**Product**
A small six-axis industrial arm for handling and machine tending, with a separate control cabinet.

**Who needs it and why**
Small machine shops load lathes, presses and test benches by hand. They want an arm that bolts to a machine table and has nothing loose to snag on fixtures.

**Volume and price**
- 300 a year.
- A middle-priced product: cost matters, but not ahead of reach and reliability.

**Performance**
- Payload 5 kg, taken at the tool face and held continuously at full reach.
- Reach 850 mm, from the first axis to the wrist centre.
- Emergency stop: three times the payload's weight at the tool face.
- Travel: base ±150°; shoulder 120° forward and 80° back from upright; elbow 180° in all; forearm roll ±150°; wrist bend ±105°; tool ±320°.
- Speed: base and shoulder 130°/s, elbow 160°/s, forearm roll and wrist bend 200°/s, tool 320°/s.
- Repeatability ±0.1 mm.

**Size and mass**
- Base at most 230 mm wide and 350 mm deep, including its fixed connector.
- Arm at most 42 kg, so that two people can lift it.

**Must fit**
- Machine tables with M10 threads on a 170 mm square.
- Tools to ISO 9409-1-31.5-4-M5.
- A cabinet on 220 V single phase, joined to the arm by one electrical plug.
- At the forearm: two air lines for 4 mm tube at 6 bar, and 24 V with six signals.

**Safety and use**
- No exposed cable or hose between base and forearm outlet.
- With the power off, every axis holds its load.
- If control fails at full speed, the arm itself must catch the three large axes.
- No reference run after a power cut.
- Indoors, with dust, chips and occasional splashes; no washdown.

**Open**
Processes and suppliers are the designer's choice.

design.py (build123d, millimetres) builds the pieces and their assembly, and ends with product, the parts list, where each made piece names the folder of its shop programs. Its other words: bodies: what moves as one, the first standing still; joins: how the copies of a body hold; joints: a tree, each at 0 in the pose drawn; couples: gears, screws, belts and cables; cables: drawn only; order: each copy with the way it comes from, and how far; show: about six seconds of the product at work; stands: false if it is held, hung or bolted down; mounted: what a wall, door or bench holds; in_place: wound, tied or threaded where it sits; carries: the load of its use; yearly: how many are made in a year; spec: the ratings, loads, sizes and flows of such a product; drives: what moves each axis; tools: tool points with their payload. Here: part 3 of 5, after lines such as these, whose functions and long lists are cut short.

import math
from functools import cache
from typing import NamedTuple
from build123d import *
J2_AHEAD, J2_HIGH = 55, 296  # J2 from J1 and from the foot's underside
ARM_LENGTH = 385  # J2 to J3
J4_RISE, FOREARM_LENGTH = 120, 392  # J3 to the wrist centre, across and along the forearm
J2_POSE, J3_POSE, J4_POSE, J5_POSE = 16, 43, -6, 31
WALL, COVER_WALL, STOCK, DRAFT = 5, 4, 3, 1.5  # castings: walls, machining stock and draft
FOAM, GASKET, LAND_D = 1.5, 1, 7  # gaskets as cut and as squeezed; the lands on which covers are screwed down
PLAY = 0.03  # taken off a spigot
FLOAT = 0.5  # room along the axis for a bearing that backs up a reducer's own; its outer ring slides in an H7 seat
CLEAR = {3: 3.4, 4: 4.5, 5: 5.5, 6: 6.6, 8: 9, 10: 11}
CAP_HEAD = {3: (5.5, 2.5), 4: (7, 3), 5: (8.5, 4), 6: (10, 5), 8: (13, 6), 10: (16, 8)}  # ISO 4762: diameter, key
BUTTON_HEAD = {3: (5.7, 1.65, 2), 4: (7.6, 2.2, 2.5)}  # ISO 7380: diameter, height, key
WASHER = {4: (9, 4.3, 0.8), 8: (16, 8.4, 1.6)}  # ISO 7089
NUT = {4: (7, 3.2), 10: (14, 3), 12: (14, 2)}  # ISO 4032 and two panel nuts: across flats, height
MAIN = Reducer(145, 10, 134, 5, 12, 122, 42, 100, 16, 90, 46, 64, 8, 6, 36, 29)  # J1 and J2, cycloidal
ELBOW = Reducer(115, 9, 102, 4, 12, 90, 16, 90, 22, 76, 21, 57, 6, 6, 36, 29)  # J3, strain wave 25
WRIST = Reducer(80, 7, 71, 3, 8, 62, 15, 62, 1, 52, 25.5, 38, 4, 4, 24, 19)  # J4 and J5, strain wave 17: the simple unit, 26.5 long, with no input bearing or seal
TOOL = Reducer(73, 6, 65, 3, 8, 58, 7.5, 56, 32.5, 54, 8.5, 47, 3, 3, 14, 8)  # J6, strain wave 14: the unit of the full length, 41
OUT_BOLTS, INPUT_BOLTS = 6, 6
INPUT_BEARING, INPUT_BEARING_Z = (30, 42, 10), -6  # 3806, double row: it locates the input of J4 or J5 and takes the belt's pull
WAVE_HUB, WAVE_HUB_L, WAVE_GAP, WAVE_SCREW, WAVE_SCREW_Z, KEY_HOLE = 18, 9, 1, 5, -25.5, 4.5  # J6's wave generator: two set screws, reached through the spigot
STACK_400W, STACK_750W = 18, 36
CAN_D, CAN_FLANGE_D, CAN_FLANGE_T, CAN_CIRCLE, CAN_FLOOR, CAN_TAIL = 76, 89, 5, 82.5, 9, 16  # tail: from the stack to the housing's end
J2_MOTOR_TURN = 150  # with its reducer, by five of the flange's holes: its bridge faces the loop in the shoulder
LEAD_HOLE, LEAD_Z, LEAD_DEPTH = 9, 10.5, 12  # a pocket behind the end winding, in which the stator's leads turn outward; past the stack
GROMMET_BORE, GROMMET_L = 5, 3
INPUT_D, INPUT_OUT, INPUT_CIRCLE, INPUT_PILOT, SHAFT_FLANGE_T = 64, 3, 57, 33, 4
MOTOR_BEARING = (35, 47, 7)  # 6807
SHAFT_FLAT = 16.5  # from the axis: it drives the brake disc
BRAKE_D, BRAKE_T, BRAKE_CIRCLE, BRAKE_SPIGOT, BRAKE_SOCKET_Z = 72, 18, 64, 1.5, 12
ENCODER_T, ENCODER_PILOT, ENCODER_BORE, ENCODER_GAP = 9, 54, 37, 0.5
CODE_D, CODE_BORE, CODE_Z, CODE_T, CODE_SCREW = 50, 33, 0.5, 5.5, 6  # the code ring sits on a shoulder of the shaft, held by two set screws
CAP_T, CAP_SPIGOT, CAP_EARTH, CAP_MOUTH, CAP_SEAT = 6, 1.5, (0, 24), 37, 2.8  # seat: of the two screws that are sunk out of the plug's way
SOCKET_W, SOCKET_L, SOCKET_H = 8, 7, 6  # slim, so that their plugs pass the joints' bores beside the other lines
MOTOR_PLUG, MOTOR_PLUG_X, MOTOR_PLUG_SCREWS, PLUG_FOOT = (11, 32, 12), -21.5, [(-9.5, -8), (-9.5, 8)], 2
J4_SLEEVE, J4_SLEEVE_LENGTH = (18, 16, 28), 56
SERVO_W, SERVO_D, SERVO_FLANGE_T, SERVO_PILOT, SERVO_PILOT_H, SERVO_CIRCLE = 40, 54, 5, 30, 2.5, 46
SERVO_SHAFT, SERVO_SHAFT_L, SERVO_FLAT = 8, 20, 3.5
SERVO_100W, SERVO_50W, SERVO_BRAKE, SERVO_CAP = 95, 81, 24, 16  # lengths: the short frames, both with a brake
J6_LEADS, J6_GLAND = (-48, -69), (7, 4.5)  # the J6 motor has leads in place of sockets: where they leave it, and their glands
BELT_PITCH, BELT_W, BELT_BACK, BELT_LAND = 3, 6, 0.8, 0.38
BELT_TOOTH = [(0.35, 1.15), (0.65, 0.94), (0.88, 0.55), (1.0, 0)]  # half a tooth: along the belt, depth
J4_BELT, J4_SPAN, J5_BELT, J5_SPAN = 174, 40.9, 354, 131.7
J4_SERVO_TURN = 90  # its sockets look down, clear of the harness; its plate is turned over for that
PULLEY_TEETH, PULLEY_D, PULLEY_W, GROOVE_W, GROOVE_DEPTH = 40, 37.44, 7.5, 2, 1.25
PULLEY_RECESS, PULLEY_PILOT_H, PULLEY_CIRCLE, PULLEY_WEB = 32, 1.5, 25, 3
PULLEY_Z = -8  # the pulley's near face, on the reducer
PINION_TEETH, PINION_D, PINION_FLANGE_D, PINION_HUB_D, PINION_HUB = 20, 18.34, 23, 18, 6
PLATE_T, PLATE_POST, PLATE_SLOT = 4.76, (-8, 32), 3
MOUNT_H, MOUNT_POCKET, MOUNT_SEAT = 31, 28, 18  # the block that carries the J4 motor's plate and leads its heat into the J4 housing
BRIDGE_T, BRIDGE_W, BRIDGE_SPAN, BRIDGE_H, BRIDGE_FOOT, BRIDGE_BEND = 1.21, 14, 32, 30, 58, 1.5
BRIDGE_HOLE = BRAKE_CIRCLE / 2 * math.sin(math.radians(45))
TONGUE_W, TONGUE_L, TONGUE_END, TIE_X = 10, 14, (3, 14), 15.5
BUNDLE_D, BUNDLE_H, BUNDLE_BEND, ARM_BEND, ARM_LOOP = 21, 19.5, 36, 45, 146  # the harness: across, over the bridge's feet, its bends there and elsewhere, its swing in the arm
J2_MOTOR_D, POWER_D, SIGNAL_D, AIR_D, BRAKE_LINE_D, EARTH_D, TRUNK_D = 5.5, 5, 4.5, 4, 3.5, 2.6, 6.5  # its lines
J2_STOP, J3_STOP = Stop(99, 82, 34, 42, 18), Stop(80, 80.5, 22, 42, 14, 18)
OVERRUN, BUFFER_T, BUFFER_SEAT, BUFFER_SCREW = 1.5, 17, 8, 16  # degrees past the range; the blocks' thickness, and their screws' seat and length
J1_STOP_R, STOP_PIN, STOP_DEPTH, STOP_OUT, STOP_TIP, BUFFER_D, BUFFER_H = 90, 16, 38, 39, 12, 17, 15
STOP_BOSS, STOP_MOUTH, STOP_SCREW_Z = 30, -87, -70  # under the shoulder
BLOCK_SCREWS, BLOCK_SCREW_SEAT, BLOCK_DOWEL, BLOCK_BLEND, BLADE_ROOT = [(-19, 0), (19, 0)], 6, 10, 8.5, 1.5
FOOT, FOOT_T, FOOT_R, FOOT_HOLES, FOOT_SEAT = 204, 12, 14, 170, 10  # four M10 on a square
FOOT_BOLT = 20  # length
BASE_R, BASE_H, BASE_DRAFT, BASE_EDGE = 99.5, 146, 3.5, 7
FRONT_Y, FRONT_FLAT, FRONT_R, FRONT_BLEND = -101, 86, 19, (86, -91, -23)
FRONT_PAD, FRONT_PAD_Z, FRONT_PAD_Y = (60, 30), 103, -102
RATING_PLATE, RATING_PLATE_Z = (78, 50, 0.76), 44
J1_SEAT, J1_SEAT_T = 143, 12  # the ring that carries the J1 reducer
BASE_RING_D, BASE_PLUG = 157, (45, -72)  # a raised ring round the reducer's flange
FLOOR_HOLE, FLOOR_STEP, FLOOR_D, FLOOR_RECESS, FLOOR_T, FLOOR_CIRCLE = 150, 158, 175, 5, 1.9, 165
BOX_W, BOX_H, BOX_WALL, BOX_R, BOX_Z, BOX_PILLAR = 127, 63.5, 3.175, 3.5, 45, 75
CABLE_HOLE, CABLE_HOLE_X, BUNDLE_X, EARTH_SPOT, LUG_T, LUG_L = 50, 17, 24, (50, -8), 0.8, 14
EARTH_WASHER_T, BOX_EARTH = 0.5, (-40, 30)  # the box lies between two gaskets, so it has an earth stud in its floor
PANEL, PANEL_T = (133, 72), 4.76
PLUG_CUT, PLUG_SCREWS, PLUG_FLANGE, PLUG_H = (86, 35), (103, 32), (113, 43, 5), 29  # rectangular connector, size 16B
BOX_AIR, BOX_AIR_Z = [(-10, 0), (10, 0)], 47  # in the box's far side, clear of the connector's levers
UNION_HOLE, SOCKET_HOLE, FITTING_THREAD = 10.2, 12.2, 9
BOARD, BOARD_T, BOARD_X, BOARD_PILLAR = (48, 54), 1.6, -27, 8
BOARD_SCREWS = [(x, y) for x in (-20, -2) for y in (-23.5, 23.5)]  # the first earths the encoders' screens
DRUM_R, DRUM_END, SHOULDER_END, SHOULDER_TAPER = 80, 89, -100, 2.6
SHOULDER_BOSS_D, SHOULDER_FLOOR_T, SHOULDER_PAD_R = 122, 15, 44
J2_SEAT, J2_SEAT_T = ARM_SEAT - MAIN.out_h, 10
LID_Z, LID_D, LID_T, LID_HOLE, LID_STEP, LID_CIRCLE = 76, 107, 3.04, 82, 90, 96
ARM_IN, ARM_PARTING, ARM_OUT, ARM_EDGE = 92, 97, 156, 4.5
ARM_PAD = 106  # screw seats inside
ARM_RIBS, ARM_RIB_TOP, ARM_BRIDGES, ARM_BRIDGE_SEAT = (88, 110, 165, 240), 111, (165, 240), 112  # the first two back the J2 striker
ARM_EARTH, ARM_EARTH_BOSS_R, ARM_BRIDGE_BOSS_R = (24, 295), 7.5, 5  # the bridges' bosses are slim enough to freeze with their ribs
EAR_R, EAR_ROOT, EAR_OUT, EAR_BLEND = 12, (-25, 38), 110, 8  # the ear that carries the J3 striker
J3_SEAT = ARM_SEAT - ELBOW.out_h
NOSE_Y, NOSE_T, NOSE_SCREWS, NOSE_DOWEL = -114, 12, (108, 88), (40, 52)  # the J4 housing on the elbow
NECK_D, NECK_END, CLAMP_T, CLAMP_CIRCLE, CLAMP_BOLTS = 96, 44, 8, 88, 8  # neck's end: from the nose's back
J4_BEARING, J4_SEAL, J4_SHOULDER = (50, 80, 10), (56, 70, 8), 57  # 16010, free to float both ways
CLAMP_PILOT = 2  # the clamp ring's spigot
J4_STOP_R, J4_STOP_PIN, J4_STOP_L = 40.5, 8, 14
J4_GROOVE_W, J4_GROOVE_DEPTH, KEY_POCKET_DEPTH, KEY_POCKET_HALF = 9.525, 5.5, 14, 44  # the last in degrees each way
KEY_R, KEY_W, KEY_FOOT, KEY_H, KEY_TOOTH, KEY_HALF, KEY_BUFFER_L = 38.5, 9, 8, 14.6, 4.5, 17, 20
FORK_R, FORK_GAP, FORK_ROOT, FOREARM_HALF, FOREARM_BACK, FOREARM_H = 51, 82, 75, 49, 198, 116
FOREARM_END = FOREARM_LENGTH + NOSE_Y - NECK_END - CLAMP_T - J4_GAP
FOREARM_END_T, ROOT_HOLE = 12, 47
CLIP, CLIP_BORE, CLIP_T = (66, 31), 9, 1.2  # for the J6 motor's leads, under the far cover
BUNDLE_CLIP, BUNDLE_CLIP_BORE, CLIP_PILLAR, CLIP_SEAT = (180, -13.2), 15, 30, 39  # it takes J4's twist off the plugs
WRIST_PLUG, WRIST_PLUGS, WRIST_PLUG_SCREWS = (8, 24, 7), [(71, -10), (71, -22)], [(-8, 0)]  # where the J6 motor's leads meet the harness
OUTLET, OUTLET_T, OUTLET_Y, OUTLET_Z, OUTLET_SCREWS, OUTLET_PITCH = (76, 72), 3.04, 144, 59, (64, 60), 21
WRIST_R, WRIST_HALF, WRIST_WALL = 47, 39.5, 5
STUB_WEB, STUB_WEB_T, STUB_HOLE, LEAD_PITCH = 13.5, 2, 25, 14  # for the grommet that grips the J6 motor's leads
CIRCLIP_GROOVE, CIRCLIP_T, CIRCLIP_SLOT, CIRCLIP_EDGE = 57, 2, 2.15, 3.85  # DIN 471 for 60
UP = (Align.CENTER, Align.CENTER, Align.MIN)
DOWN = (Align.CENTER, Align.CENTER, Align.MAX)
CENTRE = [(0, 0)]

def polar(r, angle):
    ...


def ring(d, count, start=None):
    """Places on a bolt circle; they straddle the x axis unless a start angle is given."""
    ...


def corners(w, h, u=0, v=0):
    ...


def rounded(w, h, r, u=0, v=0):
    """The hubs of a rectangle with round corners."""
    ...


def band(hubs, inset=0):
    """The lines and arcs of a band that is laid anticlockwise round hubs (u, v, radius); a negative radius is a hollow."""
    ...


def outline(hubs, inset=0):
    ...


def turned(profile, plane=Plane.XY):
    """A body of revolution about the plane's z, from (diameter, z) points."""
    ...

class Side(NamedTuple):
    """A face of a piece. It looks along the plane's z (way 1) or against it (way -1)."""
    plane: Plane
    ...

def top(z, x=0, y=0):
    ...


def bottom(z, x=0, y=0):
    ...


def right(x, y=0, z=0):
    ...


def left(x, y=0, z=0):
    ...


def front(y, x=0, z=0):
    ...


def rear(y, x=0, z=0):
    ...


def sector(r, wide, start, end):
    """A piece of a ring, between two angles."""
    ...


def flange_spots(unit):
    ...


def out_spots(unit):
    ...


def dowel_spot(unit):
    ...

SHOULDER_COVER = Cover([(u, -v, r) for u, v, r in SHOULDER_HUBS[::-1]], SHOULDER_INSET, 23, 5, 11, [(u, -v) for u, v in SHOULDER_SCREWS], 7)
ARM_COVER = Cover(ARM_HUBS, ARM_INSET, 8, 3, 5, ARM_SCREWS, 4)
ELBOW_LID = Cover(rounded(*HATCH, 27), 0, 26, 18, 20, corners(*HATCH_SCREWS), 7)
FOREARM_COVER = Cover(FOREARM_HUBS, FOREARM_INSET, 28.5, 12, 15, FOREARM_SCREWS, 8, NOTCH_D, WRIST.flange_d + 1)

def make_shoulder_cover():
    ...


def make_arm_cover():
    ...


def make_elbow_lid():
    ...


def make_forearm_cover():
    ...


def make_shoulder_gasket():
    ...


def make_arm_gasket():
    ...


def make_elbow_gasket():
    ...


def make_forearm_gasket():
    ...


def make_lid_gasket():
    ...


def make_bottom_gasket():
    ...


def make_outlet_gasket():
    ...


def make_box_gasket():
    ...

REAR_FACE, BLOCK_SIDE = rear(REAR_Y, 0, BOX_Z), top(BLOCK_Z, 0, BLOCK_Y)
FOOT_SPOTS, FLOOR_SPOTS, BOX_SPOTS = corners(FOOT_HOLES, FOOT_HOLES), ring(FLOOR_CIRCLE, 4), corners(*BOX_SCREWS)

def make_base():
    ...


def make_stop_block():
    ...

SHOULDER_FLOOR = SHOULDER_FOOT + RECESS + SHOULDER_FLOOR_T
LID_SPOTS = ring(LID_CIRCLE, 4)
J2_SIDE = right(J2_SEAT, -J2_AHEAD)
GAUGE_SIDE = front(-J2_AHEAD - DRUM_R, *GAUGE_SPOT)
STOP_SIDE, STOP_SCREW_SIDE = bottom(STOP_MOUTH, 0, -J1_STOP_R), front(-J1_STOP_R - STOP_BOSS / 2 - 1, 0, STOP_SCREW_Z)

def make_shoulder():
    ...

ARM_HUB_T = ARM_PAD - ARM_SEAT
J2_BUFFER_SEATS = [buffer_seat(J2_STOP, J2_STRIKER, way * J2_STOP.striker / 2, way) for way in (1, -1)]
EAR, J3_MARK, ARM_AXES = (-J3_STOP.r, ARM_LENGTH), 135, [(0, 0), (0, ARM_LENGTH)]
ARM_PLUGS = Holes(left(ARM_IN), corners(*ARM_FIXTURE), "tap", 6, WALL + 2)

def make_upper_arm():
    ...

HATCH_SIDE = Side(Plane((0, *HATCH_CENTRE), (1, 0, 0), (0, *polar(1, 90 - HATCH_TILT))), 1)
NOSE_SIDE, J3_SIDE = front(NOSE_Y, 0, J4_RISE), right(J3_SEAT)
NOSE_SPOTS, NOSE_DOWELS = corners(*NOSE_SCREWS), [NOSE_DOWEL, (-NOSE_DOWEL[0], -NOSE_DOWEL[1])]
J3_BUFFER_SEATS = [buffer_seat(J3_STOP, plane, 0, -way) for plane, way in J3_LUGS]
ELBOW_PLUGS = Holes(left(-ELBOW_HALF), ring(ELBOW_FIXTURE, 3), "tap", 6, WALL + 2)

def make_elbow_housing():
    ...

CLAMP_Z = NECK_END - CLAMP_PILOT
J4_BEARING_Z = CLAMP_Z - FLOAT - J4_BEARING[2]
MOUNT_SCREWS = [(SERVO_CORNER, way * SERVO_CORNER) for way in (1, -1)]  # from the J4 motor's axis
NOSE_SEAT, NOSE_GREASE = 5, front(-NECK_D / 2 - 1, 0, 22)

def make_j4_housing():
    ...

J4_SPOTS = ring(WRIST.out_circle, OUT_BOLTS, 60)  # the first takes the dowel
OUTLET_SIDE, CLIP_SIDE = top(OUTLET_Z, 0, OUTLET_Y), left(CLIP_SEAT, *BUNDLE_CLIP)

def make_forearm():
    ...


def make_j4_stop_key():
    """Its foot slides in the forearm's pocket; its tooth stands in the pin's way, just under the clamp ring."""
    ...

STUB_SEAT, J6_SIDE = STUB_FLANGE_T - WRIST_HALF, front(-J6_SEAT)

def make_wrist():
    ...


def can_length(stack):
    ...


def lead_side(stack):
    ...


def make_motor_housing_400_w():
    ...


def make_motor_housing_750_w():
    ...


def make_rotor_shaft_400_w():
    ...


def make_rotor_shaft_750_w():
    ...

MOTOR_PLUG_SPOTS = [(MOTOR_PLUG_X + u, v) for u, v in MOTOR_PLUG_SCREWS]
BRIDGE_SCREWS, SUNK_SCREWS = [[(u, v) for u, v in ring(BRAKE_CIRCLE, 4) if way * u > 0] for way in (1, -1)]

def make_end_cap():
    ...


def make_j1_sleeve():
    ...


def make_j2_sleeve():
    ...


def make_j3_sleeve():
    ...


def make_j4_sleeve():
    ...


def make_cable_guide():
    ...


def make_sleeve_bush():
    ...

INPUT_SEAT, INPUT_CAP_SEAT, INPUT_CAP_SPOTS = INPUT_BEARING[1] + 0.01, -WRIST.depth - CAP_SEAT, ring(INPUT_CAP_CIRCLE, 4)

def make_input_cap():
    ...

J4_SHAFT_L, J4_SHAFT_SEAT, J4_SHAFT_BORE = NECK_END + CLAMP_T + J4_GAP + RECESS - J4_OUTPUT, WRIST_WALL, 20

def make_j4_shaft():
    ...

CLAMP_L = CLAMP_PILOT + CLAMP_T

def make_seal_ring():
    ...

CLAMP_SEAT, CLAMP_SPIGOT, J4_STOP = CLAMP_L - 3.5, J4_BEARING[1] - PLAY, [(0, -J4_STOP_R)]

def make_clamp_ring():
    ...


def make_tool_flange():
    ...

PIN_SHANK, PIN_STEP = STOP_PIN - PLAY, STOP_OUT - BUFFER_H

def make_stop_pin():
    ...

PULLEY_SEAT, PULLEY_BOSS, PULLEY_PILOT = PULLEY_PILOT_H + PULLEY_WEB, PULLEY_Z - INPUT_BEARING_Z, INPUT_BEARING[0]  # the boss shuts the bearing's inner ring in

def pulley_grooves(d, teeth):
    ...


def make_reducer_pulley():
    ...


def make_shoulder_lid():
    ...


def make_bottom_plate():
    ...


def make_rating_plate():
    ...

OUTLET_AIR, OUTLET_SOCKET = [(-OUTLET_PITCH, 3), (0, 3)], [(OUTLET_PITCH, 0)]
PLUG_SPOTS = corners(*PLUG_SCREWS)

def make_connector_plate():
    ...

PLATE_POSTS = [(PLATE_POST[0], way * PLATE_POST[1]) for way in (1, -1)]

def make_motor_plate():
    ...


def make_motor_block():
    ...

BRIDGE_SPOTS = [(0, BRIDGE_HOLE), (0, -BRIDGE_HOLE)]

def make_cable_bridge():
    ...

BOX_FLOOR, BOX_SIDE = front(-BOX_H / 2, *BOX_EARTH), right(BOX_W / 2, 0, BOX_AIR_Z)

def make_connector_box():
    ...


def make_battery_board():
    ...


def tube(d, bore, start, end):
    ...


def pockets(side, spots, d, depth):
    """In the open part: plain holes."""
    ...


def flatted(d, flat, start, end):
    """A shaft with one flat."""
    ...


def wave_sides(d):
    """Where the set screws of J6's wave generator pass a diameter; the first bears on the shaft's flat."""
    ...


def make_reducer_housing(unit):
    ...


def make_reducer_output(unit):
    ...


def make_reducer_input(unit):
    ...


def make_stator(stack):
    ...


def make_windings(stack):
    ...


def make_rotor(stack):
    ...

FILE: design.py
def add_socket(radius, z):
    """In the open part: a keyed socket on the +x side."""
    with Locations((radius - 1, 0, z)):
        Box(SOCKET_H + 1, SOCKET_W, SOCKET_L, align=(Align.MIN, Align.CENTER, Align.CENTER))
    with Locations((radius + SOCKET_H, SOCKET_W / 2, z)):
        Box(2, 2, SOCKET_L, mode=Mode.SUBTRACT)


def make_brake():
    foot, spigot, tip = BRAKE_D - PLAY, ENCODER_PILOT - PLAY, BRAKE_T + BRAKE_SPIGOT
    with BuildPart() as brake:
        add(turned([(44, 0), (foot, 0), (foot, 3), (BRAKE_D - 3, 3), (BRAKE_D - 3, 6.6), (BRAKE_D, 6.6), (BRAKE_D, BRAKE_T), (spigot, BRAKE_T), (spigot, tip - 0.3),
                    (spigot - 0.6, tip), (CODE_D + 1, tip), (CODE_D + 1, BRAKE_T - 1), (44, BRAKE_T - 1), (44, 6.6), (57, 6.6), (57, 3), (44, 3)]))
        pockets(top(BRAKE_T), ring(BRAKE_CIRCLE, 4), CLEAR[3], BRAKE_T)
        add_socket(BRAKE_D / 2, BRAKE_SOCKET_Z)
    return brake.part


def make_brake_disc():
    with BuildPart() as disc:
        add(turned([(0, 1), (42, 1), (42, 3.3), (56, 3.3), (56, 6.3), (42, 6.3), (42, 13), (0, 13)]))
        add(flatted(MOTOR_BEARING[0], SHAFT_FLAT + 0.03, 0, BRAKE_T), mode=Mode.SUBTRACT)
    return disc.part


def make_encoder():
    head = CODE_Z + CODE_T + ENCODER_GAP
    with BuildPart() as encoder:
        add(turned([(ENCODER_PILOT, 0), (BRAKE_D, 0), (BRAKE_D, ENCODER_T), (ENCODER_BORE, ENCODER_T), (ENCODER_BORE, head), (ENCODER_PILOT, head)]))
        pockets(top(ENCODER_T), ring(BRAKE_CIRCLE, 4), CLEAR[3], ENCODER_T)
        add_socket(BRAKE_D / 2, ENCODER_T / 2)
    return encoder.part


CODE_SIDES = [right(CODE_D / 2, 0, CODE_Z + CODE_T / 2), rear(CODE_D / 2, 0, CODE_Z + CODE_T / 2)]


def make_encoder_ring():
    with BuildPart() as code:
        add(tube(CODE_D, CODE_BORE, CODE_Z, CODE_Z + CODE_T))
        for side in CODE_SIDES:
            pockets(side, CENTRE, 3, (CODE_D - CODE_BORE) / 2 + 1)
    return code.part


def make_inline_connector(size, screws):
    """A plug, latched in its socket; the socket has a foot. The leads run along y."""
    w, length, h = size
    with BuildPart() as pair:
        extrude(outline([(0, screws[-1][1], 3.5), *[(*at, 3.5) for at in screws[::-1]], *[(0, v, 3.5) for _, v in screws[:-1]]]), PLUG_FOOT, (0, 0, 1))
        Box(w, length, h, align=UP)
        with Locations((0, -length / 4, h)):
            Box(w / 2, length / 3, 1.5, align=UP)  # latch
        with Locations((w / 2, -length / 2, h)):
            Box(2, length * 0.8, 2, mode=Mode.SUBTRACT)  # key
        pockets(top(PLUG_FOOT), screws, CLEAR[3], PLUG_FOOT)
    return pair.part


def make_inner_ring(d, od, width):
    """With its row of balls or rollers, drawn as a ridge."""
    pitch, ridge = (d + od) / 2, (od - d) / 10
    return turned([(d + 0.6, 0), (pitch - ridge, 0), (pitch - ridge, width / 2 - ridge), (pitch + ridge, width / 2), (pitch - ridge, width / 2 + ridge),
                   (pitch - ridge, width), (d + 0.6, width), (d, width - 0.3), (d, 0.3)])


def make_outer_ring(d, od, width):
    pitch, ridge = (d + od) / 2, (od - d) / 10
    return turned([(pitch, 0), (od - 0.6, 0), (od, 0.3), (od, width - 0.3), (od - 0.6, width), (pitch, width), (pitch, width / 2 + ridge / 2 + 0.1),
                   (pitch + ridge + 0.2, width / 2), (pitch, width / 2 - ridge / 2 - 0.1)])


def make_shaft_seal():
    d, od, width = J4_SEAL
    return turned([(od, 0), (od, width), (d + 2, width), (d, 1.5), (d + 1.5, 0.5), (d + 4, 1.5), (d + 4, width - 1.5), (od - 3, width - 1.5), (od - 3, 0)])


def make_circlip():
    inner = CIRCLIP_GROOVE / 2
    with BuildPart() as clip:
        with BuildSketch():
            with Locations((0, 1.2)):
                Circle(inner + 4.6)
            with Locations((-5.3, -inner - 3), (5.3, -inner - 3)):
                RectangleRounded(5, 8, 1.5)
                Circle(1.25, mode=Mode.SUBTRACT)
            Circle(inner, mode=Mode.SUBTRACT)
            Rectangle(5.6, 2 * inner, align=(Align.CENTER, Align.MAX), mode=Mode.SUBTRACT)
        extrude(amount=CIRCLIP_T)
    return clip.part


def servo_section():
    with BuildSketch() as section:
        Rectangle(SERVO_W, SERVO_W)
        Circle(SERVO_D / 2, mode=Mode.INTERSECT)
    return section.sketch

def servo_block(start, end):
    """A length of the motor's body, relieved for the screws and their driver."""
    with BuildPart() as block:
        with BuildSketch(Plane.XY.offset(start)):
            add(servo_section())
            with PolarLocations(SERVO_CIRCLE / 2 + 3, 4, 45):
                Circle(7, mode=Mode.SUBTRACT)
        extrude(amount=end - start)
    return block.part


def stack_end(length):
    """Where the brake begins."""
    return SERVO_CAP + SERVO_BRAKE - length


def add_gland(z):
    """In the open part: where a lead leaves the J6 motor."""
    add(turned([(0, -1), (J6_GLAND[0], -1), (J6_GLAND[0] - 1, J6_GLAND[1]), (0, J6_GLAND[1])], right(SERVO_W / 2, 0, z).plane))


def make_servo_stator(length):
    end = stack_end(length)
    with BuildPart() as case:
        extrude(servo_section(), -SERVO_FLANGE_T)
        pockets(top(0), ring(SERVO_CIRCLE, 2, 45), CLEAR[4], SERVO_FLANGE_T)
        Cylinder((SERVO_PILOT - PLAY) / 2, SERVO_PILOT_H, align=UP)
        add(servo_block(end, -SERVO_FLANGE_T))
        add(turned([(0, SERVO_PILOT_H), (SERVO_SHAFT + 0.6, SERVO_PILOT_H), (SERVO_SHAFT + 0.6, -7), (20.6, -7), (20.6, end + 2), (0, end + 2)]), mode=Mode.SUBTRACT)
    return case.part


def make_servo_rotor(length):
    end = stack_end(length) + 2.3
    with BuildPart() as rotor:
        add(turned([(0, SERVO_PILOT_H), (SERVO_SHAFT, SERVO_PILOT_H), (SERVO_SHAFT, -7.3), (20, -7.3), (20, end), (0, end)]))
        add(flatted(SERVO_SHAFT, SERVO_FLAT, SERVO_PILOT_H, SERVO_SHAFT_L))
    return rotor.part


def make_servo_brake(length):
    with BuildPart() as brake:
        add(servo_block(SERVO_CAP - length, stack_end(length)))
        if length == SERVO_50W:
            add_gland(J6_LEADS[0])
        else:
            add_socket(SERVO_W / 2, stack_end(length) - SERVO_BRAKE / 2)
    return brake.part


def make_servo_encoder(length):
    with BuildPart() as cap:
        add(servo_block(-length, SERVO_CAP - length))
        if length == SERVO_50W:
            add_gland(J6_LEADS[1])
        else:
            add_socket(SERVO_W / 2, SERVO_CAP / 2 - length)
    return cap.part


PINION_W = BELT_W + 3


def make_motor_pulley():
    """The hub's end lies on z = 0."""
    with BuildPart() as pulley:
        add(tube(PINION_D, 0, PINION_HUB + 1, PINION_HUB + PINION_W - 1))
        extrude(pulley_grooves(PINION_D, PINION_TEETH), PINION_HUB + PINION_W, mode=Mode.SUBTRACT)
        for z in (PINION_HUB, PINION_HUB + PINION_W - 1):
            add(tube(PINION_FLANGE_D, 0, z, z + 1))
        Cylinder(PINION_HUB_D / 2, PINION_HUB, align=UP)
        Hole(SERVO_SHAFT / 2)
        pockets(right(PINION_HUB_D / 2, 0, PINION_HUB / 2), CENTRE, 3, PINION_HUB_D / 2)
    return pulley.part


def make_belt(length, span):
    """The reducer's pulley stands at the origin, the motor's on +x."""
    big, small = [teeth * BELT_PITCH / (2 * math.pi) for teeth in (PULLEY_TEETH, PINION_TEETH)]
    hubs, wrap = [(0, 0, big), (span, 0, small)], math.acos((big - small) / span)
    pitch_line = Wire(band(hubs))
    far_end = (span * math.sin(wrap) + small * wrap) / pitch_line.length

    def on_belt(s, depth):
        at = (far_end + s / length) % 1
        return pitch_line @ at + Vector(0, 0, 1).cross(pitch_line % at) * depth

    tooth = [(-u, depth) for u, depth in BELT_TOOTH[::-1]] + BELT_TOOTH
    inside = Wire.make_polygon([on_belt((k + 0.5) * BELT_PITCH + u, BELT_LAND + depth) for k in range(length // BELT_PITCH) for u, depth in tooth])
    with BuildPart() as belt:
        extrude(Face(outline(hubs, -BELT_BACK).outer_wire(), [inside]), BELT_W, (0, 0, 1))
    return belt.part


def add_key_socket(z, key, depth):
    extrude(Face(Wire.make_polygon([(*polar(key / math.sqrt(3), 60 * k), z) for k in range(6)])), depth, (0, 0, -1), mode=Mode.SUBTRACT)


def shank(m, length):
    return [(0, -length), (0.76 * m, -length), (m, 0.12 * m - length), (m, 0)]


@cache
def make_cap_screw(m, length):
    head, key = CAP_HEAD[m]
    with BuildPart() as screw:
        add(turned([*shank(m, length), (head, 0), (head, 0.9 * m), (head - 0.2 * m, m), (0, m)]))
        add_key_socket(m, key, 0.55 * m)
    return screw.part


@cache
def make_button_screw(m, length):
    head, high, key = BUTTON_HEAD[m]
    with BuildPart() as screw:
        add(turned([*shank(m, length), (head, 0), (head, 0.15 * high), (0.9 * head, 0.4 * high), (0.7 * head, 0.75 * high), (0.42 * head, high), (0, high)]))
        add_key_socket(high, key, 0.6 * high)
    return screw.part


@cache
def make_set_screw(m, length):
    with BuildPart() as screw:
        add(turned([*shank(m, length), (0, 0)]))
        add_key_socket(0, m / 2, 0.39 * length)
    return screw.part


def make_dowel(d, length=None):
    end = length or 2 * d
    return turned([(0, 0), (0.8 * d, 0), (d, 0.1 * d), (d, end - 0.1 * d), (0.8 * d, end), (0, end)])


def make_washer(m):
    return tube(*WASHER[m][:2], 0, WASHER[m][2])


def make_nut(m):
    flats, high = NUT[m]
    with BuildPart() as nut:
        with BuildSketch():
            RegularPolygon(flats / 2, 6, major_radius=False, rotation=30)
            Circle(m / 2, mode=Mode.SUBTRACT)
        extrude(amount=high)
    return nut.part


def make_pillar(m, length):
    with BuildPart() as pillar:
        with BuildSketch():
            RegularPolygon(CAP_HEAD[m][0] / 2, 6, major_radius=False)
        extrude(amount=length)
        Cylinder(m / 2, 2 * m, align=DOWN)
        pockets(top(length), CENTRE, m, min(2.5 * m, length - 1))
    return pillar.part


def make_buffer():
    """Stretched over its pin."""
    return tube(BUFFER_D, STOP_TIP - 0.4, 0, BUFFER_H)


def make_block_buffer(stop):
    """Its screw draws it onto the seat's draft."""
    with BuildPart() as block:
        extrude(outline(rounded(stop.wide, BUFFER_T, 2)), stop.long, (0, 0, 1))
        with Locations((0, 0, stop.long)):
            CounterBoreHole(CLEAR[5] / 2, CAP_HEAD[5][0] / 2 + 0.5, stop.long - BUFFER_SEAT)
    return block.part


KEY_BUFFER_ARC = math.degrees(KEY_BUFFER_L / KEY_R)


def make_key_buffer():
    """Bonded to the key by one end, and bent to its pocket, whose round end squeezes it a little."""
    with BuildPart() as block:
        extrude(sector(KEY_R, KEY_W, 0, KEY_BUFFER_ARC), KEY_FOOT, (0, 0, 1))
    return block.part


def make_cable_tie():
    """Round the bundle and the bridge's tongue; the bundle runs along z."""
    over = BRIDGE_H + BRIDGE_T - BUNDLE_H
    hubs = [(0, 0, BUNDLE_D / 2 + 1.2), (TONGUE_W / 2, over - 0.1, 1.3), (-TONGUE_W / 2, over - 0.1, 1.3)]
    with BuildPart() as tie:
        with BuildSketch():
            add(outline(hubs))
            add(outline(hubs, 1.2), mode=Mode.SUBTRACT)
        extrude(amount=1.8, both=True)
        with Locations((BUNDLE_D / 2 + 0.6, 0)):
            Box(3.6, 6.4, 6.2, align=(Align.MIN, Align.CENTER, Align.CENTER))
    return tie.part


def clip_centre(bore):
    """A P-clip's loop from its screw: along y, and over the seat."""
    return bore / 2 + CLIP_T + 4.5, bore / 2 + CLIP_T


def make_cable_clip(bore, m):
    with BuildPart() as clip:
        with BuildSketch(Plane.YZ):
            with Locations(clip_centre(bore)):
                Circle(bore / 2 + CLIP_T)
            with Locations((-4.5, 0)):
                Rectangle(clip_centre(bore)[0] + 4.5, 2 * CLIP_T, align=(Align.MIN, Align.MIN))
            with Locations(clip_centre(bore)):
                Circle(bore / 2, mode=Mode.SUBTRACT)
        extrude(amount=4.5, both=True)
        Hole(CLEAR[m] / 2)
    return clip.part


def make_stub_grommet():
    """Slit, so that it goes round the leads behind their plugs."""
    with BuildPart() as grommet:
        add(turned([(0, -2), (STUB_HOLE - 1, -2), (STUB_HOLE + 1.5, 0), (STUB_HOLE, 0), (STUB_HOLE, STUB_WEB_T), (STUB_HOLE + 5, STUB_WEB_T),
                    (STUB_HOLE + 4, STUB_WEB_T + 2), (0, STUB_WEB_T + 2)]))
        with GridLocations(LEAD_PITCH, 0, 2, 1):
            Hole(SIGNAL_D / 2)
    return grommet.part


def make_lead_grommet():
    """Drawn as it is before it is pushed in."""
    d = LEAD_HOLE + 0.3
    return turned([(GROMMET_BORE + 1, -GROMMET_L), (d - 1, -GROMMET_L), (d, 0.5 - GROMMET_L), (d, 0), (LEAD_HOLE + 2, 0), (LEAD_HOLE + 1, 1), (GROMMET_BORE, 1),
                   (GROMMET_BORE, -1)])


def make_toothed_washer():
    """DIN 6797 A for M4."""
    with BuildPart() as washer:
        with BuildSketch():
            Circle(4)
            Circle(4.3 / 2, mode=Mode.SUBTRACT)
            with PolarLocations(4, 8):
                Rectangle(2, 1.2, mode=Mode.SUBTRACT)
        extrude(amount=EARTH_WASHER_T)
    return washer.part


def make_earth_lug():
    with BuildPart() as lug:
        extrude(outline([(0, 0, 4), (0, 7, 2)]), LUG_T, (0, 0, 1))
        add(turned([(0, 6), (4, 6), (4, LUG_L), (2.6, LUG_L), (2.6, 8), (0, 8)], Plane((0, 0, 2), (1, 0, 0), (0, 1, 0))))
        with Locations((0, 7, 0)):
            Box(2, 2, 1.5, align=UP)
        Hole(CLEAR[4] / 2)
    return lug.part


FITTING_IN, FITTING_OUT = 14, 17


def make_air_union():
    with BuildPart() as union:
        add(turned([(2.5, -FITTING_IN), (8.6, -FITTING_IN), (8.6, -FITTING_THREAD), (10, -FITTING_THREAD), (10, 0), (10.5, 0), (10.5, FITTING_OUT - 3), (7, FITTING_OUT - 3),
                    (7, FITTING_OUT - 1.5), (11, FITTING_OUT - 1.5), (11, FITTING_OUT), (4, FITTING_OUT), (4, 3), (2.5, 3)]))
        with BuildSketch():
            RegularPolygon(6, 6, major_radius=False)
            Circle(3, mode=Mode.SUBTRACT)
        extrude(amount=4)
    return union.part


def make_tool_socket():
    with BuildPart() as socket:
        add(turned([(0, -FITTING_IN), (9, -FITTING_IN), (9, -FITTING_THREAD), (12, -FITTING_THREAD), (12, 0), (14, 0), (14, 9), (11, 9), (11, 1), (8, 1), (8, 8), (0, 8)]))
        with BuildSketch():
            RegularPolygon(7.5, 6, major_radius=False)
            Circle(6.5, mode=Mode.SUBTRACT)
        extrude(amount=3.5)
        pockets(top(8), ring(5.4, 8), 0.9, 5)
    return socket.part


PLUG_IN, PLUG_BODY = 18, 92


def make_connector():
    w, h, t = PLUG_FLANGE
    with BuildPart() as plug:
        extrude(outline(rounded(w, h, 5)), t, (0, 0, 1))
        pockets(top(t), corners(*PLUG_SCREWS), CLEAR[4], t)
        extrude(outline(rounded(PLUG_BODY, h, 5)), PLUG_H, (0, 0, 1))
        extrude(Plane.XY.offset(PLUG_H) * outline(rounded(PLUG_BODY - 7, h - 7, 3)), 16, (0, 0, -1), mode=Mode.SUBTRACT)
        extrude(Plane.XY.offset(-PLUG_IN) * outline(rounded(PLUG_CUT[0] - 6, PLUG_CUT[1] - 3, 2)), PLUG_IN + PLUG_H - 4, (0, 0, 1))  # insert
        with Locations((PLUG_BODY / 2, 0, 17), (-PLUG_BODY / 2, 0, 17)):
            Box(6, 24, 9)  # locking levers, which swing out over the ends
    return plug.part


def make_root_plug():
    return turned([(0, -WALL - 3), (ROOT_HOLE - 1, -WALL - 3), (ROOT_HOLE + 1.2, -WALL - 0.2), (ROOT_HOLE, -WALL - 0.2), (ROOT_HOLE, 0), (ROOT_HOLE + 7, 0),
                   (ROOT_HOLE + 6, 1.6), (0, 1.6)])


# ================================================================ places
FLIP = Rot(180, 0, 0)
BASE_AT = Pos(0, 0, FOOT_BOLT - FOOT_SEAT)  # the foot stands on a steel table whose top is here; z = 0 lies inside it, at the bolts' tips
SHOULDER_AT = BASE_AT * Pos(0, 0, J2_HIGH)
ARM_AT = SHOULDER_AT * Pos(0, -J2_AHEAD, 0) * Rot(J2_POSE, 0, 0)
ELBOW_AT = ARM_AT * Pos(0, 0, ARM_LENGTH) * Rot(J3_POSE, 0, 0)
FOREARM_AT = ELBOW_AT * Pos(0, -FOREARM_LENGTH, J4_RISE) * Rot(0, J4_POSE, 0)
WRIST_AT = FOREARM_AT * Rot(J5_POSE, 0, 0)


def on(frame, side):
    return frame * side.at()[0]


def spots_on(frame, spots, z=0, way=1):
    return [frame * place for place in Side(top(z).plane, way).at(spots)]


NOSE_AT = on(ELBOW_AT, NOSE_SIDE)
CLAMP_AT = NOSE_AT * Pos(0, 0, CLAMP_Z)
# Each reducer's housing, and its output, which turns with the other link
J1_AT = J1_OUT = on(BASE_AT, top(J1_SEAT))
J2_AT, J2_OUT = on(SHOULDER_AT, J2_SIDE), on(ARM_AT, right(J2_SEAT))
J3_AT, J3_OUT = on(ELBOW_AT, J3_SIDE), on(ARM_AT, right(J3_SEAT, 0, ARM_LENGTH))
J4_AT, J4_OUT = NOSE_AT * Pos(0, 0, -WRIST.flange_t) * Rot(0, 0, 180), on(FOREARM_AT, front(FOREARM_LENGTH + NOSE_Y + WRIST.flange_t))
J5_AT, J5_OUT = on(FOREARM_AT, left(FOREARM_HALF + WRIST.flange_t)), on(WRIST_AT, left(FOREARM_HALF + WRIST.flange_t))
J6_AT = J6_OUT = on(WRIST_AT, J6_SIDE)

# The hollow motors: the rotor's place, the stator's (its x points the way that its leads leave) and the stack
ROTORS = [at * Pos(0, 0, -unit.depth) * FLIP for at, unit in ((J1_AT, MAIN), (J2_AT, MAIN), (J3_AT, ELBOW))]
STATORS = [at * Rot(0, 0, turn) for at, turn in zip(ROTORS, (0, J2_MOTOR_TURN, 90))]
STACKS = [STACK_400W, STACK_750W, STACK_400W]
GROMMETS_AT = [on(at, lead_side(stack)) for at, stack in zip(STATORS, STACKS)]
BEARINGS_AT = [at * Pos(0, 0, can_length(stack) - CAN_FLOOR) for at, stack in zip(ROTORS, STACKS)]
BRAKES_AT, DISCS_AT = [[at * Pos(0, 0, can_length(stack)) for at, stack in zip(frames, STACKS)] for frames in (STATORS, ROTORS)]
CODES_AT = [at * Pos(0, 0, BRAKE_T) for at in DISCS_AT]
CODE_SCREWS_AT = [on(at, side.out(CODE_SCREW - (CODE_D - CODE_BORE + PLAY) / 2)) for at in CODES_AT for side in CODE_SIDES]
ENDS_AT = [at * Pos(0, 0, BRAKE_T + ENCODER_T + CAP_T) * Rot(0, 0, -90) for at in BRAKES_AT]  # on the end caps; their x points the way that the harness leaves
ENCODERS_AT = [at * Pos(0, 0, -ENCODER_T - CAP_T) * Rot(0, 0, turn) for at, turn in zip(ENDS_AT, (0, 180, -90))]
GUIDES_AT = [on(SHOULDER_AT, top(SHOULDER_FLOOR)), *[on(ARM_AT, right(ARM_PAD, *at)) for at in ARM_AXES]]
BRIDGES_AT = [*[at * Pos(BRIDGE_HOLE, 0, 0) for at in ENDS_AT],
              *[on(ARM_AT, right(ARM_BRIDGE_SEAT, 0, z)) * Rot(0, 0, turn) for z, turn in zip(ARM_BRIDGES, (90, -90))]]

BLOCK_AT, PIN_AT = on(BASE_AT, BLOCK_SIDE), on(SHOULDER_AT, STOP_SIDE)
BUFFERS_AT = [*[on(ARM_AT, seat) for seat in J2_BUFFER_SEATS], *[on(ELBOW_AT, seat) for seat in J3_BUFFER_SEATS]]

BELT_Z = PULLEY_Z - PINION_W / 2
MOUNT_AT = J4_AT * Pos(J4_SPAN, 0, WRIST.flange_t) * FLIP
J4_PLATE_AT = MOUNT_AT * Pos(0, 0, MOUNT_H + PLATE_T) * FLIP
J5_PLATE_AT = J5_AT * Pos(J5_SPAN, 0, WRIST.flange_t) * FLIP
SLOTS_AT = spots_on(J4_PLATE_AT, PLATE_POSTS, 0, -1) + spots_on(J5_PLATE_AT, PLATE_POSTS, PLATE_T)
SERVOS_AT = [J4_PLATE_AT * Rot(0, 0, J4_SERVO_TURN), J5_PLATE_AT * Rot(0, 0, 180)]
J6_SERVO_AT = J6_AT * Pos(0, 0, -TOOL.depth) * Rot(0, 0, 180)
WAVE_SCREWS_AT = [on(J6_AT, wave_sides(2 * (seat + WAVE_SCREW))[k]) for k, seat in enumerate((SERVO_FLAT, SERVO_SHAFT / 2))]
PINIONS_AT = [J4_AT * Pos(J4_SPAN, 0, BELT_Z - PINION_W / 2 - PINION_HUB) * Rot(0, 0, J4_SERVO_TURN),
              J5_AT * Pos(J5_SPAN, 0, PULLEY_Z + PINION_HUB) * Rot(0, 180, 0)]
PULLEYS_AT = [at * Pos(0, 0, PULLEY_Z) * FLIP for at in (J4_AT, J5_AT)]
J4_SHAFT_AT, STUB_AT, TOOL_AT = J4_OUT * Pos(0, 0, WRIST.out_h), on(WRIST_AT, left(STUB_SEAT)), J6_OUT * Pos(0, 0, TOOL.out_h)

KEY_AT = on(FOREARM_AT, rear(FOREARM_END - KEY_POCKET_DEPTH)) * Rot(0, 0, 180)

BOX_AT = on(BASE_AT, REAR_FACE) * Rot(0, 0, 180)
PANEL_AT = BOX_AT * Pos(0, 0, BOX_PILLAR)
BOARD_AT = BOX_AT * Pos(-BOARD_X, 0, BOARD_PILLAR)
EARTH_AT = BOX_AT * Pos(-EARTH_SPOT[0], EARTH_SPOT[1], EARTH_WASHER_T)
STUD_AT = on(BOX_AT * Pos(0, 0, GASKET), BOX_FLOOR)
LUGS_AT = [EARTH_AT, STUD_AT * Pos(0, 0, -BOX_WALL - EARTH_WASHER_T) * Rot(0, 180, 0),
           on(ARM_AT, right(ARM_BRIDGE_SEAT + EARTH_WASHER_T, *ARM_EARTH)) * Rot(0, 0, 180), *[at * Pos(*CAP_EARTH, EARTH_WASHER_T) * Rot(0, 0, 20) for at in ENDS_AT]]
PLUG_AT, AIR_AT = PANEL_AT * Pos(0, 0, PANEL_T), on(BOX_AT * Pos(0, 0, GASKET), BOX_SIDE)
MOTOR_PLUGS_AT = [at * Pos(MOTOR_PLUG_X, 0, 0) for at in ENDS_AT]
WRIST_PLUGS_AT = [on(FOREARM_AT, left(-FOREARM_HALF, *at)) * Rot(0, 0, turn) for at, turn in zip(WRIST_PLUGS, (90, -90))]
RATING_AT = BASE_AT * Pos(0, FRONT_Y, 0) * Rot(90 - BASE_DRAFT, 0, 0) * Pos(0, RATING_PLATE_Z, 0)
OUTLET_AT, CLIP_AT = on(FOREARM_AT, OUTLET_SIDE), on(FOREARM_AT, left(-FOREARM_HALF, *CLIP))
CLIP_PILLAR_AT = on(FOREARM_AT, CLIP_SIDE)
BUNDLE_CLIP_AT = CLIP_PILLAR_AT * Pos(0, 0, CLIP_PILLAR) * Rot(0, 0, 180)
SHOULDER_RIM_AT, LID_AT, ARM_RIM_AT, HATCH_AT = on(SHOULDER_AT, left(SHOULDER_END)), on(SHOULDER_AT, top(LID_Z)), on(ARM_AT, right(ARM_OUT)), on(ELBOW_AT, HATCH_SIDE)
FOREARM_RIMS_AT = [on(FOREARM_AT, right(FOREARM_HALF)), on(FOREARM_AT, left(-FOREARM_HALF))]
FLOOR_AT = on(BASE_AT, bottom(FLOOR_RECESS))
ON_GASKET, IN_STEP = Pos(0, 0, GASKET), Pos(0, 0, -GASKET)


def flange_screws(at, unit, way=1):
    return spots_on(at, flange_spots(unit), unit.flange_t if way > 0 else 0, way)


def output_screws(at, unit, thick):
    return spots_on(at, out_spots(unit), unit.out_h + thick)


MAIN_SEATS_AT = output_screws(J1_OUT, MAIN, SHOULDER_FLOOR_T) + output_screws(J2_OUT, MAIN, ARM_HUB_T)


def dowel_at(at, unit):
    return spots_on(at, dowel_spot(unit), unit.out_h - unit.dowel)


def cover_screws(at, c):
    return spots_on(at, c.screws, GASKET + c.seat)


def placed(piece, places):
    return [at * piece for at in places]


if __name__ == "__main__":
    short, long = STACK_400W, STACK_750W
    assembly = Compound(children=[
        BASE_AT * make_base(),  # Base-1
        SHOULDER_AT * make_shoulder(),  # Shoulder-1
        ARM_AT * make_upper_arm(),  # Upper arm-1
        ELBOW_AT * make_elbow_housing(),  # Elbow housing-1
        NOSE_AT * make_j4_housing(),  # J4 housing-1
        FOREARM_AT * make_forearm(),  # Forearm-1
        WRIST_AT * make_wrist(),  # Wrist-1
        TOOL_AT * make_tool_flange(),  # Tool flange-1

        SHOULDER_RIM_AT * ON_GASKET * make_shoulder_cover(),  # Shoulder cover-1
        LID_AT * make_shoulder_lid(),  # Shoulder lid-1
        ARM_RIM_AT * ON_GASKET * make_arm_cover(),  # Arm cover-1
        HATCH_AT * ON_GASKET * make_elbow_lid(),  # Elbow lid-1
        *placed(make_forearm_cover(), [at * ON_GASKET for at in FOREARM_RIMS_AT]),  # Forearm cover
        SHOULDER_RIM_AT * make_shoulder_gasket(),  # Shoulder gasket-1
        LID_AT * IN_STEP * make_lid_gasket(),  # Lid gasket-1
        FLOOR_AT * IN_STEP * make_bottom_gasket(),  # Bottom gasket-1
        OUTLET_AT * IN_STEP * make_outlet_gasket(),  # Outlet gasket-1
        ARM_RIM_AT * make_arm_gasket(),  # Arm gasket-1
        HATCH_AT * make_elbow_gasket(),  # Elbow gasket-1
        *placed(make_forearm_gasket(), FOREARM_RIMS_AT),  # Forearm gasket
        *placed(make_cap_screw(4, 16), cover_screws(SHOULDER_RIM_AT, SHOULDER_COVER)),  # Shoulder cover screw
        *placed(make_button_screw(4, 10), spots_on(LID_AT, LID_SPOTS, LID_T)),  # Shoulder lid screw
        *placed(make_cap_screw(4, 12), cover_screws(ARM_RIM_AT, ARM_COVER)),  # Arm cover screw
        *placed(make_cap_screw(4, 16), cover_screws(HATCH_AT, ELBOW_LID)),  # Elbow lid screw
        *placed(make_cap_screw(4, 16), [place for at in FOREARM_RIMS_AT for place in cover_screws(at, FOREARM_COVER)]),  # Forearm cover screw

        *placed(make_cap_screw(10, FOOT_BOLT), spots_on(BASE_AT, FOOT_SPOTS, FOOT_SEAT)),  # Foot bolt
        FLOOR_AT * make_bottom_plate(),  # Bottom plate-1
        *placed(make_button_screw(4, 8), spots_on(BASE_AT, FLOOR_SPOTS, FLOOR_RECESS - FLOOR_T, -1)),  # Bottom plate screw
        RATING_AT * make_rating_plate(),  # Rating plate-1
        BOX_AT * ON_GASKET * make_connector_box(),  # Connector box-1
        *placed(make_box_gasket(), [BOX_AT, PANEL_AT * FLIP]),  # Box gasket
        *placed(make_pillar(4, BOX_PILLAR), spots_on(BOX_AT, BOX_SPOTS)),  # Box pillar
        PANEL_AT * make_connector_plate(),  # Connector plate-1
        *placed(make_button_screw(4, 10), spots_on(PANEL_AT, BOX_SPOTS, PANEL_T)),  # Connector plate screw
        PLUG_AT * make_connector(),  # Connector-1
        *placed(make_cap_screw(4, 10), spots_on(PANEL_AT, PLUG_SPOTS, PANEL_T + PLUG_FLANGE[2])),  # Connector screw
        *placed(make_air_union(), spots_on(AIR_AT, BOX_AIR) + spots_on(OUTLET_AT, OUTLET_AIR, OUTLET_T)),  # Air union
        *placed(make_nut(10), spots_on(AIR_AT, BOX_AIR, -BOX_WALL, -1) + spots_on(OUTLET_AT, OUTLET_AIR, 0, -1)),  # Union nut
        *placed(make_toothed_washer(), [at * Pos(0, 0, -EARTH_WASHER_T) for at in LUGS_AT]),  # Toothed washer
        *placed(make_earth_lug(), LUGS_AT),  # Earth lug
        STUD_AT * make_button_screw(4, 10),  # Box earth screw-1
        LUGS_AT[1] * Pos(0, 0, LUG_T) * make_nut(4),  # Box earth nut-1
        *placed(make_cap_screw(4, 10), [at * Pos(0, 0, LUG_T) for at in LUGS_AT[:3:2]]),  # Earth screw
        *placed(make_cap_screw(4, 6), [at * Pos(0, 0, LUG_T) for at in LUGS_AT[3:]]),  # Motor earth screw
        BOARD_AT * make_battery_board(),  # Battery board-1
        *placed(make_pillar(3, BOARD_PILLAR), spots_on(BOARD_AT, BOARD_SCREWS, -BOARD_PILLAR)),  # Board pillar
        *placed(make_cap_screw(3, 6), spots_on(BOARD_AT, BOARD_SCREWS, BOARD_T)),  # Board screw
        on(BASE_AT, top(BASE_H, *BASE_PLUG)) * make_set_screw(6, 6),  # Base plug-1
        on(BASE_AT, front(FRONT_PAD_Y, 0, FRONT_PAD_Z)) * make_set_screw(8, 8),  # Pad plug-1

        BLOCK_AT * make_stop_block(),  # Stop block-1
        BLOCK_AT * Pos(0, 0, -BLOCK_DOWEL) * make_dowel(BLOCK_DOWEL),  # Stop block dowel-1
        *placed(make_cap_screw(8, 20), spots_on(BLOCK_AT, BLOCK_SCREWS, BLOCK_SCREW_SEAT)),  # Stop block screw
        PIN_AT * make_stop_pin(),  # Stop pin-1
        PIN_AT * Pos(0, 0, PIN_STEP) * make_buffer(),  # Stop buffer-1
        on(SHOULDER_AT, front(-J1_STOP_R - PIN_SHANK / 2 - 6, 0, STOP_SCREW_Z)) * make_set_screw(6, 6),  # Stop pin screw-1
        *placed(make_block_buffer(J2_STOP), BUFFERS_AT[:2]),  # J2 buffer
        *placed(make_block_buffer(J3_STOP), BUFFERS_AT[2:]),  # J3 buffer
        *placed(make_cap_screw(5, BUFFER_SCREW), [at * Pos(0, 0, BUFFER_SEAT) for at in BUFFERS_AT]),  # Buffer screw

        *placed(make_reducer_housing(MAIN), [J1_AT, J2_AT * Rot(0, 0, -J2_MOTOR_TURN)]),  # Cycloidal reducer housing
        *placed(make_reducer_output(MAIN), [J1_OUT, J2_OUT]),  # Cycloidal reducer output
        *placed(make_reducer_input(MAIN), [J1_AT, J2_AT]),  # Cycloidal reducer input
        J3_AT * make_reducer_housing(ELBOW),  # Elbow reducer housing-1
        J3_OUT * make_reducer_output(ELBOW),  # Elbow reducer output-1
        J3_AT * make_reducer_input(ELBOW),  # Elbow reducer input-1
        *placed(make_cap_screw(5, 20), flange_screws(J1_AT, MAIN) + flange_screws(J2_AT, MAIN)),  # Cycloidal flange screw
        *placed(make_washer(8), MAIN_SEATS_AT),  # Output washer
        *placed(make_cap_screw(8, 30), [at * Pos(0, 0, WASHER[8][2]) for at in MAIN_SEATS_AT]),  # Cycloidal output screw
        *placed(make_cap_screw(4, 16), flange_screws(J3_AT, ELBOW)),  # Elbow flange screw
        *placed(make_cap_screw(6, 20), output_screws(J3_OUT, ELBOW, ARM_HUB_T)),  # Elbow output screw

        *placed(make_dowel(6), dowel_at(J1_OUT, MAIN) + dowel_at(J2_OUT, MAIN) + dowel_at(J3_OUT, ELBOW)),  # Main dowel
        on(SHOULDER_AT, GAUGE_SIDE.out(-1)) * make_set_screw(6, 6),  # Gauge hole plug-1
        on(ARM_AT, right(EAR_OUT, *EAR)) * make_set_screw(5, 6),  # Ear plug-1
        *placed(make_set_screw(6, 6), [frame * at for frame, cut in ((ARM_AT, ARM_PLUGS), (ELBOW_AT, ELBOW_PLUGS)) for at in cut.side.at(cut.spots)]),  # Fixture hole plug
        on(NOSE_AT, NOSE_GREASE.out(-0.5)) * make_set_screw(6, 6),  # Grease plug-1

        *placed(make_motor_housing_400_w(), STATORS[::2]),  # Motor housing 400 W
        *placed(make_stator(short), STATORS[::2]),  # Stator 400 W
        *placed(make_windings(short), STATORS[::2]),  # Windings 400 W
        *placed(make_rotor(short), ROTORS[::2]),  # Rotor 400 W
        *placed(make_rotor_shaft_400_w(), ROTORS[::2]),  # Rotor shaft 400 W
        STATORS[1] * make_motor_housing_750_w(),  # Motor housing 750 W-1
        STATORS[1] * make_stator(long),  # Stator 750 W-1
        STATORS[1] * make_windings(long),  # Windings 750 W-1
        ROTORS[1] * make_rotor(long),  # Rotor 750 W-1
        ROTORS[1] * make_rotor_shaft_750_w(),  # Rotor shaft 750 W-1
        *placed(make_lead_grommet(), GROMMETS_AT),  # Lead grommet
        *placed(make_inner_ring(*MOTOR_BEARING), BEARINGS_AT),  # Motor bearing inner ring
        *placed(make_outer_ring(*MOTOR_BEARING), BEARINGS_AT),  # Motor bearing outer ring
        *placed(make_brake(), BRAKES_AT),  # Brake
        *placed(make_brake_disc(), DISCS_AT),  # Brake disc
        *placed(make_encoder(), ENCODERS_AT),  # Encoder
        *placed(make_encoder_ring(), CODES_AT),  # Encoder ring
        *placed(make_set_screw(3, CODE_SCREW), CODE_SCREWS_AT),  # Encoder set screw
        *placed(make_end_cap(), [at * Pos(0, 0, -CAP_T) for at in ENDS_AT]),  # End cap
        *placed(make_inline_connector(MOTOR_PLUG, MOTOR_PLUG_SCREWS), MOTOR_PLUGS_AT),  # Motor connector
        *placed(make_cap_screw(3, 6), [place for at in ENDS_AT for place in spots_on(at, MOTOR_PLUG_SPOTS, PLUG_FOOT)]),  # Motor connector screw
        *placed(make_cap_screw(3, 10), [place for at in ROTORS for place in spots_on(at, ring(INPUT_CIRCLE, INPUT_BOLTS), INPUT_OUT + SHAFT_FLANGE_T)]),  # Rotor shaft screw
        *placed(make_cap_screw(3, 10), [place for at in STATORS for place in spots_on(at, ring(CAN_CIRCLE, 4), CAN_FLANGE_T)]),  # Motor housing screw
        *placed(make_cap_screw(3, 40), [place for at in ENDS_AT for place in spots_on(at, BRIDGE_SCREWS, BRIDGE_T)]),  # Brake screw
        *placed(make_cap_screw(3, 35), [place for at in ENDS_AT for place in spots_on(at, SUNK_SCREWS, CAP_SEAT - CAP_T)]),  # Sunk brake screw
        J1_OUT * Pos(0, 0, MAIN.out_h) * make_j1_sleeve(),  # J1 sleeve-1
        J2_OUT * Pos(0, 0, MAIN.out_h) * make_j2_sleeve(),  # J2 sleeve-1
        J3_OUT * Pos(0, 0, ELBOW.out_h) * make_j3_sleeve(),  # J3 sleeve-1
        J4_SHAFT_AT * make_j4_sleeve(),  # J4 sleeve-1
        *placed(make_cable_guide(), GUIDES_AT),  # Cable guide
        J4_SHAFT_AT * Pos(0, 0, -J4_SLEEVE_LENGTH) * FLIP * make_sleeve_bush(),  # Sleeve bush-1
        *placed(make_cable_bridge(), BRIDGES_AT),  # Cable bridge
        *placed(make_cable_tie(), [on(at, right(TIE_X, 0, BUNDLE_H)) for at in BRIDGES_AT]),  # Cable tie
        *placed(make_cap_screw(3, 8), [place for at in BRIDGES_AT[3:] for place in spots_on(at, BRIDGE_SPOTS, BRIDGE_T)]),  # Bridge screw

        *placed(make_reducer_housing(WRIST), [J4_AT, J5_AT]),  # Wrist reducer housing
        *placed(make_reducer_output(WRIST), [J4_OUT, J5_OUT]),  # Wrist reducer output
        *placed(make_reducer_input(WRIST), [J4_AT, J5_AT]),  # Wrist reducer input
        *placed(make_cap_screw(3, 12), flange_screws(J4_AT, WRIST, -1) + flange_screws(J5_AT, WRIST, -1)),  # Wrist flange screw
        *placed(make_cap_screw(4, 12), output_screws(J4_OUT, WRIST, J4_SHAFT_SEAT) + output_screws(J5_OUT, WRIST, WRIST_WALL)),  # Wrist output screw
        *placed(make_dowel(4), dowel_at(J4_OUT, WRIST) + dowel_at(J5_OUT, WRIST) + spots_on(J4_SHAFT_AT, J4_SPOTS[:1], J4_SHAFT_L - 4) + spots_on(NOSE_AT, NOSE_DOWELS, -4)),  # Small dowel
        *placed(make_inner_ring(*INPUT_BEARING), [at * Pos(0, 0, INPUT_BEARING_Z) for at in (J4_AT, J5_AT)]),  # Input bearing inner ring
        *placed(make_outer_ring(*INPUT_BEARING), [at * Pos(0, 0, INPUT_BEARING_Z) for at in (J4_AT, J5_AT)]),  # Input bearing outer ring
        *placed(make_input_cap(), [J4_AT, J5_AT]),  # Input cap
        *placed(make_cap_screw(3, 8), [place for at in (J4_AT, J5_AT) for place in spots_on(at, INPUT_CAP_SPOTS, INPUT_CAP_SEAT, -1)]),  # Input cap screw
        *placed(make_reducer_pulley(), PULLEYS_AT),  # Reducer pulley
        *placed(make_cap_screw(3, 8), [place for at in PULLEYS_AT for place in spots_on(at, ring(PULLEY_CIRCLE, INPUT_BOLTS), PULLEY_SEAT)]),  # Pulley screw
        J4_AT * Pos(0, 0, BELT_Z - BELT_W / 2) * make_belt(J4_BELT, J4_SPAN),  # J4 belt-1
        J5_AT * Pos(0, 0, BELT_Z - BELT_W / 2) * make_belt(J5_BELT, J5_SPAN),  # J5 belt-1
        *placed(make_motor_pulley(), PINIONS_AT),  # Motor pulley
        *placed(make_set_screw(3, 5), [on(at, right(SERVO_FLAT + 5, 0, PINION_HUB / 2)) for at in PINIONS_AT]),  # Pulley set screw
        *placed(make_servo_stator(SERVO_100W), SERVOS_AT),  # Servo 100 W stator
        *placed(make_servo_rotor(SERVO_100W), SERVOS_AT),  # Servo 100 W rotor
        *placed(make_servo_brake(SERVO_100W), SERVOS_AT),  # Servo 100 W brake
        *placed(make_servo_encoder(SERVO_100W), SERVOS_AT),  # Servo 100 W encoder
        *placed(make_motor_plate(), [J4_PLATE_AT * Pos(0, 0, PLATE_T) * FLIP, J5_PLATE_AT]),  # Motor plate
        *placed(make_cap_screw(4, 10), [place for at in (*SERVOS_AT, J6_SERVO_AT) for place in spots_on(at, ring(SERVO_CIRCLE, 2, 45), -SERVO_FLANGE_T, -1)]),  # Servo screw
        MOUNT_AT * make_motor_block(),  # Motor block-1
        *placed(make_cap_screw(4, 25), spots_on(MOUNT_AT, MOUNT_SCREWS, MOUNT_SEAT)),  # Motor block screw
        *placed(make_washer(4), SLOTS_AT),  # Motor plate washer
        *placed(make_cap_screw(4, 12), [at * Pos(0, 0, WASHER[4][2]) for at in SLOTS_AT]),  # Motor plate screw

        J4_SHAFT_AT * make_j4_shaft(),  # J4 shaft-1
        NOSE_AT * Pos(0, 0, J4_BEARING_Z) * make_inner_ring(*J4_BEARING),  # J4 bearing inner ring-1
        NOSE_AT * Pos(0, 0, J4_BEARING_Z) * make_outer_ring(*J4_BEARING),  # J4 bearing outer ring-1
        CLAMP_AT * make_clamp_ring(),  # Clamp ring-1
        CLAMP_AT * Pos(0, 0, -FLOAT) * make_seal_ring(),  # Seal ring-1
        *placed(make_dowel(J4_STOP_PIN, J4_STOP_L), spots_on(CLAMP_AT, J4_STOP, CLAMP_PILOT)),  # J4 stop pin
        KEY_AT * make_j4_stop_key(),  # J4 stop key-1
        *placed(make_key_buffer(), [KEY_AT * Rot(0, 0, 90 + turn) for turn in (KEY_HALF, -KEY_HALF - KEY_BUFFER_ARC)]),  # J4 buffer
        CLAMP_AT * Pos(0, 0, CLAMP_L - J4_SEAL[2]) * make_shaft_seal(),  # J4 seal-1
        *placed(make_cap_screw(3, 10), spots_on(CLAMP_AT, ring(CLAMP_CIRCLE, CLAMP_BOLTS), CLAMP_SEAT)),  # Clamp ring screw
        *placed(make_cap_screw(6, 16), spots_on(NOSE_AT, NOSE_SPOTS, NOSE_SEAT)),  # J4 housing screw
